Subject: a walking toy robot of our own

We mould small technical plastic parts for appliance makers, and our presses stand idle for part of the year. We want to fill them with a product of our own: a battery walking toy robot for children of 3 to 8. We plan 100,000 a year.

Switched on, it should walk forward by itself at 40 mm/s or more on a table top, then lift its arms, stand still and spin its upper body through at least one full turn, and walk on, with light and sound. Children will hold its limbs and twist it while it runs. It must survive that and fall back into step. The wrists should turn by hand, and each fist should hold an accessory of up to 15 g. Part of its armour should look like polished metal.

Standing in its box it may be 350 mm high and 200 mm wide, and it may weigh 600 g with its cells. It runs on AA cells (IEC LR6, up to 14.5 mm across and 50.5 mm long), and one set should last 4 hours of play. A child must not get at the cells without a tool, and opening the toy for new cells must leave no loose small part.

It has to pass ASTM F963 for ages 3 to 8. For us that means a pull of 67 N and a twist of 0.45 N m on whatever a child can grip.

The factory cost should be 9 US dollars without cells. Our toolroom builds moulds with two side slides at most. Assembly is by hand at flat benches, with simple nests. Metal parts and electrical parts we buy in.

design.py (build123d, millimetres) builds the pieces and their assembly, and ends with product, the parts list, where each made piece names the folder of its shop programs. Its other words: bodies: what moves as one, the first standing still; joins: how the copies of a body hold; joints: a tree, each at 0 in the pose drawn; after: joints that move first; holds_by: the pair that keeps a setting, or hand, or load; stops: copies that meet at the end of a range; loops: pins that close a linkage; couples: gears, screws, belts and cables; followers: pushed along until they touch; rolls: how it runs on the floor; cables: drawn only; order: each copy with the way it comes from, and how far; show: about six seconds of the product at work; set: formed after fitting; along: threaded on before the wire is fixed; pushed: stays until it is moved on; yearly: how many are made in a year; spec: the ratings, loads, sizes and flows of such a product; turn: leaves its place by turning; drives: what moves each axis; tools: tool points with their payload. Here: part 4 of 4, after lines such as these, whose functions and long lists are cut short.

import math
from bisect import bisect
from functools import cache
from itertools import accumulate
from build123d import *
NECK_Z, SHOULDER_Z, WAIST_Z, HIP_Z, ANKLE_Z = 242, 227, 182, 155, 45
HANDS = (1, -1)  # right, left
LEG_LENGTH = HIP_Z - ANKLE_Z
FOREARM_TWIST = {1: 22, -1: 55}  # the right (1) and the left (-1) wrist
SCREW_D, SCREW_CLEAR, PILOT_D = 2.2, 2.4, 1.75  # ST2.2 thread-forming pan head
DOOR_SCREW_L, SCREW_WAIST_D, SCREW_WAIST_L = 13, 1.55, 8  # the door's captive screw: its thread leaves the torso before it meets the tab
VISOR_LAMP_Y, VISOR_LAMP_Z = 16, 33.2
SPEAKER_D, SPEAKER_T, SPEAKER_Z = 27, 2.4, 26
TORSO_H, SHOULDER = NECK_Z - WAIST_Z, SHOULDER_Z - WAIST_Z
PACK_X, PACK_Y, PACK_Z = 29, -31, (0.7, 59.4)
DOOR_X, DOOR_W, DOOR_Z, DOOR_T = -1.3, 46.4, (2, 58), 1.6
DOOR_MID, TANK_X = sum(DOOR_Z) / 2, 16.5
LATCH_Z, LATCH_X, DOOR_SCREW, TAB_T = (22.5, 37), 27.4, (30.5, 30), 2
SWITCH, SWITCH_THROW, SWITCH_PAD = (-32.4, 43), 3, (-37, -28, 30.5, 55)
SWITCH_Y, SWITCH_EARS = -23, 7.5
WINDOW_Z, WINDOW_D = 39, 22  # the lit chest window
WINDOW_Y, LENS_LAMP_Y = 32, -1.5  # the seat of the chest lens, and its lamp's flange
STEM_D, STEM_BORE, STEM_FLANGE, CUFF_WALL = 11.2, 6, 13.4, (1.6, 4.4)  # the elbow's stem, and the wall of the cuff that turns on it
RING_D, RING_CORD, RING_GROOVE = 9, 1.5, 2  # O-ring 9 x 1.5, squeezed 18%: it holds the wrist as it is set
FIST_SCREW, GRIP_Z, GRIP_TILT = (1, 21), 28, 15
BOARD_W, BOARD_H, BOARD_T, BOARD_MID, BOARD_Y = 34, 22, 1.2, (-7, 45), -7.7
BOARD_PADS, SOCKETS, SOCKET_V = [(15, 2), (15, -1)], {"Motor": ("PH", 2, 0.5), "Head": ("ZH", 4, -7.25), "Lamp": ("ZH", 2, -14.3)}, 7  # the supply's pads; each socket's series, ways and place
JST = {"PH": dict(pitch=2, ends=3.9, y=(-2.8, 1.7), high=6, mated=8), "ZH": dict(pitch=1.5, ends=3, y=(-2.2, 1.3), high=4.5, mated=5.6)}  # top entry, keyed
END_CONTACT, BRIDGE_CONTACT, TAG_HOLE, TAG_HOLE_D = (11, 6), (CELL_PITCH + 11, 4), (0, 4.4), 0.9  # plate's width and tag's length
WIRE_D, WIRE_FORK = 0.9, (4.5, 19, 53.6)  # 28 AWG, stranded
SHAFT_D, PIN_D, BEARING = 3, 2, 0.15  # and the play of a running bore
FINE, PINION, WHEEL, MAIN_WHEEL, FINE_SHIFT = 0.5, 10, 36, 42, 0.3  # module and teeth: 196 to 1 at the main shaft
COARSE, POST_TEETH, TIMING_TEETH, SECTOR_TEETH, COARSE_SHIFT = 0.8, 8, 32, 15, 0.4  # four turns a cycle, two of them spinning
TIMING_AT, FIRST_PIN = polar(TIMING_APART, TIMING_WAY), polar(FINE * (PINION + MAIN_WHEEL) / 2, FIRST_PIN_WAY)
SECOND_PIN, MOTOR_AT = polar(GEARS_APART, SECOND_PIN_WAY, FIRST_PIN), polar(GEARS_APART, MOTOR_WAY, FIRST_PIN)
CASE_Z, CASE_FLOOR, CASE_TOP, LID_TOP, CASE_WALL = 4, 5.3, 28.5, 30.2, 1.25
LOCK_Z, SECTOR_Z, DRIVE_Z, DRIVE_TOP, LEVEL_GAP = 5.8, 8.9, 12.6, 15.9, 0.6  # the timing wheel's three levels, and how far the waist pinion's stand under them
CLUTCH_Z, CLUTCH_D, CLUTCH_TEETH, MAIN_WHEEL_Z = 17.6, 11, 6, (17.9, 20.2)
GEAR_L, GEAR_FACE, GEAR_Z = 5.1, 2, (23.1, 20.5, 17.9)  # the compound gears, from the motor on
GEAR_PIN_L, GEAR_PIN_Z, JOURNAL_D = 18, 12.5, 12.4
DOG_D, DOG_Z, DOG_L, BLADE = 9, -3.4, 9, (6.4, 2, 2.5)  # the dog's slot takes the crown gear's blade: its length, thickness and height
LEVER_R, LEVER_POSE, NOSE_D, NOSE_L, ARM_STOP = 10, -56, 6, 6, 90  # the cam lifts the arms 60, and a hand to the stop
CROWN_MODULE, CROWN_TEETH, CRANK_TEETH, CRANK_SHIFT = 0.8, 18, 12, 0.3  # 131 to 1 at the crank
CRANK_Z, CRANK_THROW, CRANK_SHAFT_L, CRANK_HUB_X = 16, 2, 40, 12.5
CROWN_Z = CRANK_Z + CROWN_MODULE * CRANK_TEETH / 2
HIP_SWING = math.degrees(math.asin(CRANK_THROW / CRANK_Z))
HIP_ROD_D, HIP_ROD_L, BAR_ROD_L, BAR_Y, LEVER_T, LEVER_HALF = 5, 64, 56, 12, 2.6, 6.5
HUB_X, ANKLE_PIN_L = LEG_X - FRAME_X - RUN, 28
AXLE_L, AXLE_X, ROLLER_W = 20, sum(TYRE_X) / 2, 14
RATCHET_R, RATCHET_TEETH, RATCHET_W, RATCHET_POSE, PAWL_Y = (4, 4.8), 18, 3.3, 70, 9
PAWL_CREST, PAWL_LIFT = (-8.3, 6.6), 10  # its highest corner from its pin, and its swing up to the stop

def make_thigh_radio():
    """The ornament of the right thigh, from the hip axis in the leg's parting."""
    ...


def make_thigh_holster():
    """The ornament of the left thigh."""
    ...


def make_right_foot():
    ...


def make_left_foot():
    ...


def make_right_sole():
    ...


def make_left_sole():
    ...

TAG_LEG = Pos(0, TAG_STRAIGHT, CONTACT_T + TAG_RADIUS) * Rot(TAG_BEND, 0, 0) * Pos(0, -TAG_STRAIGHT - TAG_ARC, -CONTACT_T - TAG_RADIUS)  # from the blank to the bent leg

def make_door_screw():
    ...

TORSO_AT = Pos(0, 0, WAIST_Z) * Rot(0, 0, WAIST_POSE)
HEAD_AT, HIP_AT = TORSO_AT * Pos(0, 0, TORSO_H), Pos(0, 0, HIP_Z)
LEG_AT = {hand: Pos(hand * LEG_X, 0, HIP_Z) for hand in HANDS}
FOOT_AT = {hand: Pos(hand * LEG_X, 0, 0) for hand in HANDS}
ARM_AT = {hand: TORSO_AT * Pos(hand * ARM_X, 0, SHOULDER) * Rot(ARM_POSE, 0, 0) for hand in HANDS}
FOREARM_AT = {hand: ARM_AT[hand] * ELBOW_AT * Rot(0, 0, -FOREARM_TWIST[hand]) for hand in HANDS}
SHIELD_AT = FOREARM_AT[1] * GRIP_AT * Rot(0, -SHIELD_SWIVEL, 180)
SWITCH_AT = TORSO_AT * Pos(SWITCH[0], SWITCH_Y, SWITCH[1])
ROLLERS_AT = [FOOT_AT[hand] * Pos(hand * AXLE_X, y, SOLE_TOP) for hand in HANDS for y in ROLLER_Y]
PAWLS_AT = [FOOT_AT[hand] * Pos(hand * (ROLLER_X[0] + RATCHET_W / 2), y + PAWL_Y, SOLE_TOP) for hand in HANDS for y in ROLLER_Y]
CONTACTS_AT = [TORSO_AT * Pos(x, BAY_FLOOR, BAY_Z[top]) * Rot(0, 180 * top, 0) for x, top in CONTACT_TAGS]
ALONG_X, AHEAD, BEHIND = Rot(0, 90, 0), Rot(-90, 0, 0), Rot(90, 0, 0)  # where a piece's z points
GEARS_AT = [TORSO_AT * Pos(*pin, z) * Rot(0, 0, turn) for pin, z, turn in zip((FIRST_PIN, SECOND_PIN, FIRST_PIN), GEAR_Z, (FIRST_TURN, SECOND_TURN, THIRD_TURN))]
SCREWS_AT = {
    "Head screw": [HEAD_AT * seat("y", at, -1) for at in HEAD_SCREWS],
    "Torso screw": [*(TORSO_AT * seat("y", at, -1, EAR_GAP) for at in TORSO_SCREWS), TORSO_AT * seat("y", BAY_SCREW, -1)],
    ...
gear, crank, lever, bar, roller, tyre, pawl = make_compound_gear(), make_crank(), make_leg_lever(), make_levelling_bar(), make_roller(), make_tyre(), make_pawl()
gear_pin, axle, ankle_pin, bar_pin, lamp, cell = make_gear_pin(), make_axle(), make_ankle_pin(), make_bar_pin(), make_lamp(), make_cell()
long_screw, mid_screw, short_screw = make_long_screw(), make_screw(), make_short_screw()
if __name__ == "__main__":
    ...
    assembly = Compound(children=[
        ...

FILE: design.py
        LEG_AT[1] * make_thigh_radio(),  # Thigh radio-1
        LEG_AT[-1] * make_thigh_holster(),  # Thigh holster-1
        *[FOOT_AT[hand] * Pos(-ANKLE_PIN_L / 2, 0, ANKLE_Z) * ALONG_X * ankle_pin for hand in HANDS],  # Ankle pin
        *[FOOT_AT[hand] * Pos(-ANKLE_PIN_L / 2, BAR_Y, ANKLE_Z) * ALONG_X * bar_pin for hand in HANDS],  # Bar pin
        FOOT_AT[1] * make_right_foot(),  # Right foot-1
        FOOT_AT[-1] * make_left_foot(),  # Left foot-1
        FOOT_AT[1] * make_right_sole(),  # Right sole-1
        FOOT_AT[-1] * make_left_sole(),  # Left sole-1
        *[place * roller for place in ROLLERS_AT],  # Roller
        *[place * tyre for place in ROLLERS_AT],  # Tyre
        *[place * pawl for place in PAWLS_AT],  # Pawl
        *[place * Pos(-AXLE_L / 2, y, 0) * ALONG_X * axle for place in ROLLERS_AT for y in (0, PAWL_Y)],  # Axle
        *[place * long_screw for place in SCREWS_AT["Head screw"]],  # Head screw
        *[place * long_screw for place in SCREWS_AT["Torso screw"]],  # Torso screw
        *[place * long_screw for place in SCREWS_AT["Pelvis screw"]],  # Pelvis screw
        *[place * long_screw for place in SCREWS_AT["Leg screw"]],  # Leg screw
        *[place * long_screw for place in SCREWS_AT["Sole screw"]],  # Sole screw
        *[place * long_screw for place in SCREWS_AT["Arm screw"]],  # Arm screw
        *[place * long_screw for place in SCREWS_AT["Fist screw"]],  # Fist screw
        *[place * mid_screw for place in SCREWS_AT["Lid screw"]],  # Lid screw
        *[place * mid_screw for place in SCREWS_AT["Board screw"]],  # Board screw
        *[place * short_screw for place in SCREWS_AT["Switch screw"]],  # Switch screw
        TORSO_AT * Pos(DOOR_SCREW[0], PACK_Y - TAB_T, DOOR_SCREW[1]) * BEHIND * make_door_screw(),  # Door screw-1
    ])


# ================================================================ product
def point(place, x=0, y=0, z=0):
    return [round(v, 4) for v in (place * Pos(x, y, z)).position]


def way(place, x, y, z):
    return [round(v, 6) for v in (place * Pos(x, y, z)).position - place.position]


def made(material, finish, *names):
    return {name: {"folder": name.lower().replace(" ", "_"), "material": material, "finish": finish} for name in names}


def copies(*names):
    return [f"{name}-1" for name in names]


def numbered(name, first, last):
    return [f"{name}-{k}" for k in range(first, last + 1)]


def hinge(name, on, at, axis, **more):
    return {"name": name, "type": "hinge", "on": on, "moves": name, "at": at, "axis": axis, **more}


def put(names, direction=None, travel=40):
    return {"put": [names] if isinstance(names, str) else names, **({"from": direction, "travel": travel} if direction else {})}


def group(name, direction, travel, *steps):
    return [{"group": name, "steps": list(steps)}, put(f"@{name}", direction, travel)]


def lead(colour, *points):
    """A wire through points of the torso."""
    ahead = [Vector(points[min(k + 1, len(points) - 1)]) - Vector(points[max(k - 1, 0)]) for k in range(len(points))]
    return {"d": WIRE_D, "finish": f"{colour} plastic", "through": [["torso", point(TORSO_AT, *p), way(TORSO_AT, *v.normalized())] for p, v in zip(points, ahead)]}


def pad(k):
    """A supply wire's end on the board's back."""
    u, v = BOARD_PADS[k]
    return BOARD_MID[0] - u, BOARD_Y, BOARD_MID[1] + v


def plugged(name, k):
    """A wire's end in a plug, and its straight way out."""
    series, ways, u = SOCKETS[name]
    end = BOARD_MID[0] - u - (k - (ways - 1) / 2) * JST[series]["pitch"], BOARD_Y + BOARD_T + JST[series]["mated"], BOARD_MID[1] + SOCKET_V
    return end, off(end, y=3)


def head_lead(colour, k, y, *points):
    """From the head's plug round a loop of slack, and up the neck."""
    end, out = plugged("Head", k)
    return lead(colour, end, out, *((end[0], *p) for p in ((9.5, 48.5), (13.5, 51.3), (10, 54.5), (y + 2.5, 55.2), (y, 59.5))), *points)


def off(p, x=0, y=0, z=0):
    return p[0] + x, p[1] + y, p[2] + z


RED, BLUE, TEAL, AMBER, WHITE = "#d3291f plastic", "#2a2a9e plastic", "#12979f paint", "#f0a414 clear plastic", "white plastic"
X, Y, Z, NX, NY, NZ = [1, 0, 0], [0, 1, 0], [0, 0, 1], [-1, 0, 0], [0, -1, 0], [0, 0, -1]
CHEST_WAY, BACK_WAY = way(TORSO_AT, *Y), way(TORSO_AT, *NY)
LIMBS = ((1, 1, "Right", "right"), (2, -1, "Left", "left"))
ROLLERS = [f"{side} {end}" for *_, side in LIMBS for end in ("heel", "toe")]
GAUNTLETS = {1: copies("Forearm back", "Forearm palm"), -1: copies("Left forearm back", "Left forearm palm")}
ORNAMENTS = {1: "Thigh radio-1", -1: "Thigh holster-1"}
SWING = [-round(HIP_SWING, 1), round(HIP_SWING, 1)]  # what the crank gives
STRIDE = 4 * LEG_LENGTH * CRANK_THROW / CRANK_Z  # a turn of the crank
CYCLE, WALK, SPIN = 360 * TIMING_TEETH // POST_TEETH, 460, 750  # of the main shaft


def walked(turn):
    return round(STRIDE * turn / 360 * CROWN_TEETH / CRANK_TEETH)


def arm_steps(k, hand, Side, side):
    out, knuckles, (back, palm) = way(ARM_AT[hand], hand, 0, 0), way(FOREARM_AT[hand], hand, 0, 0), GAUNTLETS[hand]
    return group(f"{side} arm", out, 40, put(f"{Side} arm inner-1"), put(f"{Side} arm outer-1", out), put(numbered("Arm screw", 2 * k - 1, 2 * k), [-v for v in out]),
                 {"put": [f"Wrist ring-{k}"], "in_place": "opened"}, put(palm, [-v for v in knuckles]), put(back, knuckles), put(f"Fist screw-{k}", knuckles), put(f"Shoulder armour-{k}", out, 50))


def leg_steps(k, hand, Side, side):
    out, wheels = [hand, 0, 0], []
    for n in (2 * k - 1, 2 * k):
        wheels += group(f"{ROLLERS[n - 1]} pawl", NZ, 30, put(f"Pawl-{n}"), put(f"Axle-{2 * n}", X))
        wheels += group(f"{ROLLERS[n - 1]} roller", NZ, 30, put(f"Roller-{n}"), put(f"Tyre-{n}", X), put(f"Axle-{2 * n - 1}", X))
    foot = group(f"{side} foot", out, 70, put(f"{Side} foot-1"), put(f"Levelling bar-{k}", Z), put(f"Bar pin-{k}", out), put(f"Ankle pin-{k}", out), *wheels,
                 put(f"{Side} sole-1", NZ), put(numbered("Sole screw", 3 * k - 2, 3 * k), NZ))
    return group(f"{side} leg", out, 70, put(f"{Side} leg inner-1"), *foot, put(f"Leg lever-{k}", out), put(f"{Side} leg outer-1", out), put(numbered("Leg screw", 2 * k - 1, 2 * k), [-hand, 0, 0]),
                 put(f"Shin guard-{k}", Y, 70), put(ORNAMENTS[hand], out))


def sprung(name, contact, spring, side):
    return group(name, BACK_WAY, 40, put(contact), put(spring, side))


PLUS_TAG, MINUS_TAG = (point(TORSO_AT.inverse() * place * TAG_LEG, *TAG_HOLE) for place in CONTACTS_AT[:2])
SWITCH_PINS = [(SWITCH[0], SWITCH_Y + 8.5, SWITCH[1] + z) for z in (3, 0)]
MOTOR_TAGS = [(MOTOR_AT[0] + x, MOTOR_AT[1] + 9.7, LID_TOP + 23.4) for x in (-4.5, 4.5)]
CHEST_LEADS = [(x, WINDOW_Y + LENS_LAMP_Y - 5, WINDOW_Z) for x in (1.2, -1.2)]
VISOR_LEADS = [(x, VISOR_LAMP_Y - 5, TORSO_H + VISOR_LAMP_Z) for x in (-1.2, 1.2)]
SPEAKER_TAGS = [(x, 0, TORSO_H + SPEAKER_Z + SPEAKER_T + 0.5) for x in (-10, 10)]

product = {
    "name": "Battery walking toy robot",
    "yearly": 100000,
    "pieces": {
        **made("ABS", RED, "Head back", "Head front", "Shoulder armour", "Shield", "Thigh radio", "Thigh holster", "Right foot", "Left foot"),
        **made("ABS", BLUE, "Battery door", *(f"{Side} {name}" for *_, Side, _ in LIMBS for name in ("arm outer", "arm inner", "leg outer", "leg inner", "sole"))),
        **made("ABS", "chrome", "Torso back", "Torso front", "Pelvis back", "Pelvis front", "Forearm back", "Forearm palm", "Left forearm back", "Left forearm palm", "Shin guard"),  # vacuum metallised outside, bare inside and in the battery bay
        **made("PA6", "#b9bbc0 paint", "Left hose", "Right hose"),  # a mirror lacquer
        **made("ABS", TEAL, "Right ear", "Left ear"),  # metallised under a tinted lacquer
        **made("PS", AMBER, "Visor", "Chest lens"),
        **made("PC", AMBER, "Shield grip"),
        **made("ABS", "light grey plastic", "Gear case"),
        **made("acetal (POM)", WHITE, "Gear case lid", "Hip frame", "Leg lever", "Levelling bar", "Motor pinion", "Compound gear", "Main wheel", "Drive pinion", "Timing wheel", "Waist pinion", "Drive dog", "Arm cam", "Arm lever", "Arm collar", "Crown gear", "Crank gear", "Crank", "Pawl"),
        **made("acetal (POM)", "black plastic", "Roller"),
        **made("TPE", "black rubber", "Tyre"),
        **made("cold-heading steel C10C", "zinc steel", "Main shaft", "Timing shaft", "Arm shaft", "Crank shaft", "Hip rod", "Bar rod"),
        **made("stainless steel 304", "stainless steel", "Clutch spring"),
        **made("spring steel", "nickel", "Cell spring", "Arm spring"),
        **{name: {**piece, "set": True} for name, piece in made("brass C260", "nickel", "End contact", "Bridge contact").items()},
        **made("FR4", "green plastic", "Board"),
        **{name: {"bought": "130 DC motor 4.5 V 1 W", "finish": finish, "material": "steel", "grams": grams} for name, finish, grams in (("Motor", "zinc steel", 12), ("Motor rotor", "copper", 5))},
        **{name: {"bought": "slide switch SPDT 2 A 30 V with detent, 15 mm hole pitch", "finish": finish, "grams": grams} for name, finish, grams in (("Switch", "zinc steel", 1), ("Switch slider", RED, 0.3))},
        "Door screw": {"bought": f"captive tapping screw {SCREW_D}x{DOOR_SCREW_L} with waisted shank", "finish": "zinc steel", "material": "steel",
                       "threads": [{"male": True, "d": SCREW_D, "pitch": -0.8, "from": [0, 0, -SCREW_WAIST_L], "to": [0, 0, -DOOR_SCREW_L]}]},
        **{f"{name} {part}": {"bought": f"JST {series} {ways}-way {part} connector {amps} A", "finish": WHITE, "grams": 0.2}
           for (name, (series, ways, _)), amps in zip(SOCKETS.items(), (2, 1, 1)) for part in ("socket", "plug")},
        "Wrist ring": {"bought": f"ORING {RING_D}x{RING_CORD}"},
        "Speaker": {"bought": "speaker 27 mm 8 ohm 0.25 W", "finish": "black plastic", "grams": 4},
        "Lamp": {"bought": "LED 3", "finish": "red clear plastic"},
        "Cell": {"bought": "CELL AA", "grams": 23},
        **{name: {"bought": f"ISO2338 {d}x{length}"} for name, d, length in (("Gear pin", PIN_D, GEAR_PIN_L), ("Axle", PIN_D, AXLE_L), ("Ankle pin", SHAFT_D, ANKLE_PIN_L), ("Bar pin", SHAFT_D, ANKLE_PIN_L))},
        **{f"{name} screw": {"bought": f"TAPPING {SCREW_D}x{length}"} for length, names in ((9.5, ("Head", "Torso", "Pelvis", "Leg", "Sole", "Arm", "Fist")), (6.5, ("Lid", "Board")), (5, ("Switch",))) for name in names},
    },

    "bodies": {
        "pelvis": [*copies("Hip frame", "Pelvis back", "Pelvis front", "Hip rod", "Bar rod", "Waist pinion"), *numbered("Pelvis screw", 1, 2)],  # the pinion clicks round in the pelvis when the waist is forced
        "torso": [*copies("Torso back", "Torso front", "Gear case", "Gear case lid", "Motor", "Chest lens", "Battery door", "Door screw", "Left hose", "Right hose", "Board", "Switch", "Head back", "Head front", "Visor", "Speaker", "Right ear", "Left ear"),
                  *(copy for name in ("Gear pin", "Lamp", "End contact", "Bridge contact", "Head screw", "Board screw", "Switch screw") for copy in numbered(name, 1, 2)),
                  *(copy for name in ("Cell", "Cell spring", "Torso screw", "Lid screw") for copy in numbered(name, 1, 3)), *(f"{name} {part}-1" for name in SOCKETS for part in ("socket", "plug"))],
        "switch": copies("Switch slider"),
        "rotor": copies("Motor rotor", "Motor pinion"),
        **{f"{name} gear": [f"Compound gear-{k}"] for k, name in enumerate(("first", "second", "third"), 1)},
        "main shaft": copies("Main shaft", "Clutch spring", "Main wheel", "Drive pinion", "Drive dog"),  # the wheel slips on the shaft when the drive is blocked
        "timing wheel": copies("Timing wheel", "Timing shaft", "Arm cam"),
        "crown": copies("Crown gear"),
        "crank": [*copies("Crank shaft", "Crank gear"), *numbered("Crank", 1, 2)],
        "arms": [*copies("Arm shaft", "Arm lever", "Arm spring", "Right arm inner", "Right arm outer", "Left arm inner", "Left arm outer"), *numbered("Arm screw", 1, 4),
                 *(copy for name in ("Arm collar", "Shoulder armour", "Wrist ring") for copy in numbered(name, 1, 2))],  # the lever winds the spring up while the arms are held down
        "right wrist": [*GAUNTLETS[1], *copies("Fist screw", "Shield grip", "Shield")],
        "left wrist": [*GAUNTLETS[-1], "Fist screw-2"],
        **{f"{side} leg": [*copies(f"{Side} leg inner", f"{Side} leg outer"), f"Leg lever-{k}", f"Shin guard-{k}", ORNAMENTS[hand], *numbered("Leg screw", 2 * k - 1, 2 * k)] for k, hand, Side, side in LIMBS},
        **{f"{side} bar": [f"Levelling bar-{k}"] for k, *_, side in LIMBS},
        **{f"{side} foot": [*copies(f"{Side} foot", f"{Side} sole"), f"Ankle pin-{k}", f"Bar pin-{k}", *numbered("Axle", 4 * k - 3, 4 * k), *numbered("Sole screw", 3 * k - 2, 3 * k)] for k, _, Side, side in LIMBS},
        **{f"{name} roller": [f"Roller-{k}", f"Tyre-{k}"] for k, name in enumerate(ROLLERS, 1)},
        **{f"{name} pawl": [f"Pawl-{k}"] for k, name in enumerate(ROLLERS, 1)},
    },
    "joins": [
        *([*copies(*pair), "press"] for pair in (("Hip rod", "Hip frame"), ("Bar rod", "Hip frame"), ("Crank shaft", "Crank gear"), ("Motor", "Gear case lid"), ("Motor rotor", "Motor pinion"), ("Main shaft", "Drive pinion"),
                                                ("Main shaft", "Drive dog"), ("Timing shaft", "Timing wheel"), ("Timing shaft", "Arm cam"), ("Arm shaft", "Right arm inner"),
                                                ("Arm shaft", "Left arm inner"), ("Shield grip", "Forearm palm"))),
        *([f"Crank-{k}", "Crank shaft-1", "press"] for k in (1, 2)),
        *(join for name in SOCKETS for join in ([f"{name} socket-1", "Board-1", "solder"], [f"{name} plug-1", f"{name} socket-1", "press"])),
        *([f"{name} contact-{k}", "Torso back-1", "stake"] for name in ("End", "Bridge") for k in (1, 2)),  # a tag bent over
        *([f"Tyre-{k}", f"Roller-{k}", "press"] for k in range(1, 5)),
        *([*copies(*pair), "glue"] for pair in (("Right ear", "Head back"), ("Left ear", "Head back"), ("Visor", "Head front"), ("Chest lens", "Torso front"), ("Lamp", "Chest lens"), ("Shield", "Shield grip"))),
        ["Lamp-2", "Visor-1", "glue"],
        *([piece, f"{Side} {holder} outer-1", "glue"] for k, hand, Side, _ in LIMBS for piece, holder in ((f"Shoulder armour-{k}", "arm"), (f"Shin guard-{k}", "leg"), (ORNAMENTS[hand], "leg"))),
        *([f"Shin guard-{k}", f"{Side} leg inner-1", "glue"] for k, _, Side, _ in LIMBS),
        *([f"Cell spring-{k}", contact, "solder"] for k, contact in enumerate(("Bridge contact-1", "Bridge contact-2", "End contact-2"), 1)),
    ],
    "joints": [
        {**hinge("waist", "pelvis", point(TORSO_AT), Z), "moves": "torso"},
        hinge("main shaft", "torso", point(TORSO_AT, z=CLUTCH_Z), NZ),
        hinge("timing wheel", "torso", point(TORSO_AT, *TIMING_AT, DRIVE_Z), Z),
        *(hinge(f"{name} gear", "torso", point(place, z=GEAR_L / 2), Z) for name, place in zip(("first", "second", "third"), GEARS_AT)),
        hinge("rotor", "torso", point(TORSO_AT, *MOTOR_AT, LID_TOP), Z),
        {**hinge("shoulders", "torso", point(TORSO_AT, z=SHOULDER), way(TORSO_AT, *X), range=[0, ARM_STOP]), "moves": "arms"},
        *(hinge(f"{side} wrist", "arms", point(FOREARM_AT[hand], z=sum(CUFF_WALL) / 2), way(FOREARM_AT[hand], *Z), holds_by=[f"Wrist ring-{k}", GAUNTLETS[hand][0]],
                **({"after": {"shoulders": 60}} if hand > 0 else {})) for k, hand, _, side in LIMBS),  # the shield goes right round once the arm is up
        {"name": "switch", "type": "slide", "on": "torso", "moves": "switch", "at": point(SWITCH_AT), "axis": Z, "range": [0, SWITCH_THROW], "holds_by": copies("Switch slider", "Switch")},
        hinge("crown", "pelvis", point(HIP_AT, z=CROWN_Z), Z),
        hinge("crank", "pelvis", point(HIP_AT, z=CRANK_Z), X),
        *(joint for _, hand, _, side in LIMBS for joint in ({**hinge(f"{side} hip", "pelvis", point(LEG_AT[hand]), X, range=SWING), "moves": f"{side} leg"},
                                                            {**hinge(f"{side} ankle", f"{side} leg", point(FOOT_AT[hand], z=ANKLE_Z), X, range=SWING), "moves": f"{side} foot"},
                                                            hinge(f"{side} bar", "pelvis", point(LEG_AT[hand], y=BAR_Y), X, range=SWING))),
        *(hinge(f"{name} roller", f"{name.split()[0]} foot", point(place), NX) for name, place in zip(ROLLERS, ROLLERS_AT)),
        *(hinge(f"{name} pawl", f"{name.split()[0]} foot", point(place), NX, range=[-1, PAWL_LIFT]) for name, place in zip(ROLLERS, PAWLS_AT)),
    ],
    "stops": [
        *({"joint": "switch", "at": end, "between": copies("Switch slider", "Switch")} for end in (0, SWITCH_THROW)),
        *({"joint": "shoulders", "at": end, "between": copies("Right arm inner", half)} for end, half in ((0, "Torso front"), (ARM_STOP, "Torso back"))),
        *({"joint": f"{name} pawl", "at": PAWL_LIFT, "between": [f"Pawl-{k}", f"{name.split()[0].title()} foot-1"]} for k, name in enumerate(ROLLERS, 1)),
    ],
    "loops": [
        {"between": ["main shaft", "crown"], "at": [BLADE[1] / 2, 0, WAIST_Z + DOG_Z + BLADE[2] / 2], "axis": Z},  # a blade in a slot, not a pin
        *({"between": [f"{side} leg", "crank"], "type": "slot", "along": Z, "at": point(LEG_AT[hand], z=CRANK_Z + hand * CRANK_THROW), "axis": X} for _, hand, _, side in LIMBS),
        *({"between": [f"{side} bar", f"{side} foot"], "at": point(FOOT_AT[hand], 0, BAR_Y, ANKLE_Z), "axis": X} for _, hand, _, side in LIMBS),
    ],
    "couples": [
        {"follows": "third gear", "drive": "main shaft", "ratio": MAIN_WHEEL / PINION, "between": ["Compound gear-3", "Main wheel-1"]},
        {"follows": "second gear", "drive": "third gear", "ratio": -WHEEL / PINION, "between": ["Compound gear-2", "Compound gear-3"]},
        {"follows": "first gear", "drive": "second gear", "ratio": -WHEEL / PINION, "between": ["Compound gear-1", "Compound gear-2"]},
        {"follows": "rotor", "drive": "first gear", "ratio": -WHEEL / PINION, "between": copies("Motor pinion", "Compound gear")},
        {"follows": "timing wheel", "drive": "main shaft", "ratio": POST_TEETH / TIMING_TEETH, "between": copies("Timing wheel", "Drive pinion")},
        {"follows": "crank", "drive": "crown", "ratio": -CROWN_TEETH / CRANK_TEETH, "between": copies("Crank gear", "Crown gear")},
    ],
    "followers": [
        {"joint": "waist", "between": copies("Timing wheel", "Waist pinion"), "pushed": True},
        {"joint": "shoulders", "between": copies("Arm lever", "Arm cam"), "toward": -1},
        *({"joint": f"{name} pawl", "between": [f"Pawl-{k}", f"Roller-{k}"], "toward": -1} for k, name in enumerate(ROLLERS, 1)),
    ],
    "rolls": {"along": Y, "wheels": [[f"{name} roller", f"Tyre-{k}"] for k, name in enumerate(ROLLERS, 1)]},
    "drives": [{"joint": "main shaft", "by": copies("Motor", "Motor rotor"), "rated": 0.06, "peak": 0.11, "speed": 230}],  # 0.46 mN m at 7,500 rpm through 196 to 1 at 66%; the peak is the clutch's
    "tools": [{"on": GAUNTLETS[hand][1], "at": point(FOREARM_AT[hand], z=GRIP_Z), "payload_kg": 0.015} for hand in HANDS],
    # One rail: 4.5 V from three AA cells, through the 2 A slide switch, and on the board a MOSFET against reversed cells and a resettable fuse against shorts; 0.5 A with motor and sound, 1.4 A at the start.
    # The controller starts the motor through a MOSFET (red and black, 2 A plug), reads its current on a shunt, and cuts it until the next switch-on when it has drawn over 0.8 A for a second.
    # It drives the speaker through a transistor (yellow), and the chest and visor lamps through resistors (white and green).
    # All of it turns with the torso, so no wire crosses the waist. The back's own leads are soldered; gear unit, head and chest are each plugged in from the front, with slack.
    "cables": [
        lead("red", PLUS_TAG, (-20, -10.6, 56), (-27, -10.3, 54.5), (-31.8, -10, 49.5), off(SWITCH_PINS[0], y=2), SWITCH_PINS[0]),
        lead("red", SWITCH_PINS[1], off(SWITCH_PINS[1], 1.5, 3), (-26.5, -11.3, 46), off(pad(0), -0.8, -2), pad(0)),
        lead("black", MINUS_TAG, off(MINUS_TAG, z=5), (12, -11.5, 24), (7, -11.3, 32), (-4, -11, 35), (-16, -11, 41), off(pad(1), 0.8, -2), pad(1)),
        lead("red", *plugged("Motor", 0), (-6.5, 14, 49), (-9, 23, 47), (-19, 25.5, 48), off(MOTOR_TAGS[0], 0.5, 3.5, -1), MOTOR_TAGS[0]),
        lead("black", *plugged("Motor", 1), (-8.5, 13, 51), (-9, 21, 50), (-12.5, 24.5, 51.5), off(MOTOR_TAGS[1], 0.5, 3, -0.5), MOTOR_TAGS[1]),
        *(lead(colour, *plugged("Lamp", k), *(off(p, z=1.2 * k) for p in ((9.5 - 1.5 * k, 9, 53), (12, 12.5, 54.2), (17, 13, 54.3), (20, 17, 54.3), (17, 21, 54.3), (12, 21, 54.1))),
               *(off(WIRE_FORK, x, 2.2 - 1.2 * k) for x in (2.2, -2.2)), (-0.5 - 1.5 * k, 20.5, 49), off(CHEST_LEADS[k], y=-3.5, z=2), CHEST_LEADS[k]) for k, colour in enumerate(("white", "green"))),
        *(head_lead(colour, k, 3, (hand * 5, 3, 70), (hand * 15, 3, 81), (hand * 16, 3, 90), (hand * 9, 4, 94.5), off(VISOR_LEADS[hand > 0], hand, -3), VISOR_LEADS[hand > 0]) for k, hand, colour in ((1, 1, "white"), (2, -1, "green"))),
        *(head_lead("yellow", k, 0.5, (hand * 5, -1.5, 70), (hand * 15.5, -1, 81), (hand * 17, 0, 89), off(SPEAKER_TAGS[hand > 0], hand * 3.5, 0, 3), SPEAKER_TAGS[hand > 0]) for k, hand in ((0, 1), (3, -1))),
    ],
    # The back lies open side up in a nest. Arms, lower body, head and hoses are laid into its half seats, and the chest closes over them.
    "order": [
        put("Torso back-1"), put("End contact-1", BACK_WAY), *sprung("minus contact", "End contact-2", "Cell spring-3", Z), *sprung("lower bridge", "Bridge contact-1", "Cell spring-1", Z),
        *sprung("upper bridge", "Bridge contact-2", "Cell spring-2", NZ), put(copies("Switch", "Switch slider"), CHEST_WAY), put(numbered("Switch screw", 1, 2), CHEST_WAY),
        *group("board", CHEST_WAY, 40, put("Board-1"), put([f"{name} socket-1" for name in SOCKETS], CHEST_WAY)), put(numbered("Board screw", 1, 2), CHEST_WAY),
        *group("arms", CHEST_WAY, 70, put("Arm shaft-1"), *(put(name, way(TORSO_AT, *X), 50) for name in ("Arm collar-1", "Arm lever-1", "Arm spring-1", "Arm collar-2")),
               *(step for limb in LIMBS for step in arm_steps(*limb))),
        {"group": "lower body", "steps": [
            put("Hip frame-1"), put("Hip rod-1", X, 70), put("Bar rod-1", X, 70),
            *group("crank shaft", X, 50, put("Crank shaft-1"), put("Crank gear-1", X), put("Crank-1", X)), put("Crank-2", NX), put("Crown gear-1", Z),
            *(step for limb in LIMBS for step in leg_steps(*limb)),
            put("Pelvis back-1", NY, 70), put("Pelvis front-1", Y, 80), put(numbered("Pelvis screw", 1, 2), NY),
            *group("gear unit", Z, 40, put("Gear case-1"), put(numbered("Gear pin", 1, 2), Z), put("Waist pinion-1", NZ),
                   *group("timing wheel", Z, 40, put("Timing wheel-1"), put("Timing shaft-1", Z)),
                   *group("main shaft", Z, 40, put("Main shaft-1"), *(put(name, NZ) for name in copies("Clutch spring", "Main wheel", "Drive pinion"))),
                   *(put(f"Compound gear-{k}", Z) for k in (3, 2, 1)),
                   *group("lid", Z, 40, put("Gear case lid-1"), put(copies("Motor", "Motor rotor"), Z), put("Motor pinion-1", NZ)), put(numbered("Lid screw", 1, 3), Z),
                   put("Drive dog-1", NZ), put("Arm cam-1", Z))]},
        {"put": ["@lower body"], "path": [way(TORSO_AT, 0, 16, 0), way(TORSO_AT, 0, 0, -90)]}, put("Motor plug-1", CHEST_WAY),
        *group("head", CHEST_WAY, 70, put("Head front-1"), *group("visor", BACK_WAY, 40, put("Visor-1"), put("Lamp-2", BACK_WAY)), put("Speaker-1", BACK_WAY), put("Head back-1", BACK_WAY), put(numbered("Head screw", 1, 2), BACK_WAY),
               put("Right ear-1", way(TORSO_AT, *X)), put("Left ear-1", way(TORSO_AT, *NX))),
        put("Head plug-1", CHEST_WAY), put(copies("Left hose", "Right hose"), CHEST_WAY), put("Lamp plug-1", CHEST_WAY),
        *group("chest", CHEST_WAY, 70, put("Torso front-1"), *group("chest lens", BACK_WAY, 45, put("Chest lens-1"), put("Lamp-1", BACK_WAY))), put(numbered("Torso screw", 1, 3), BACK_WAY, 50),
        put("Shield grip-1", way(SHIELD_AT, *Y), 15), put("Shield-1", way(SHIELD_AT, *Z)),
        put(numbered("Cell", 1, 3), BACK_WAY),
        {"put": ["Battery door-1"], "turn": {"at": point(TORSO_AT, DOOR_X - DOOR_W / 2, PACK_Y + DOOR_T, DOOR_MID), "axis": NZ, "angle": 10}, "path": [way(TORSO_AT, 2.2, -0.4, 0), way(TORSO_AT, 2.2, -30, 0)]},
        put("Door screw-1", BACK_WAY),
    ],
    "show": [
        {"move": {"switch": SWITCH_THROW}, "light": True, "seconds": 0.3},
        {"move": {"main shaft": WALK, "roll": walked(WALK)}, "seconds": 2, "steady": True},
        {"move": {"main shaft": WALK + SPIN}, "seconds": 3.3, "steady": True},
        {"move": {"main shaft": CYCLE, "roll": walked(CYCLE - SPIN)}, "seconds": 1, "steady": True},
        {"move": {f"{side} wrist": FOREARM_TWIST[hand] for _, hand, _, side in LIMBS}, "seconds": 0.7},
    ],
    # The mass is an estimate, with cells. It tips backward over its heel rollers at 7 degrees, sideways at 12 and forward at 14.
    "spec": {"size": [172, None, 310], "grams": 500, "volts": 4.5, "watts": 2.3, "run_hours": 4,
             "loads": [{"on": "Head back-1", "newtons": 67, "way": Z}, {"joint": "waist", "newton_metres": 0.45}]},  # the pull and the twist of ASTM F963 for ages 3 to 8
}
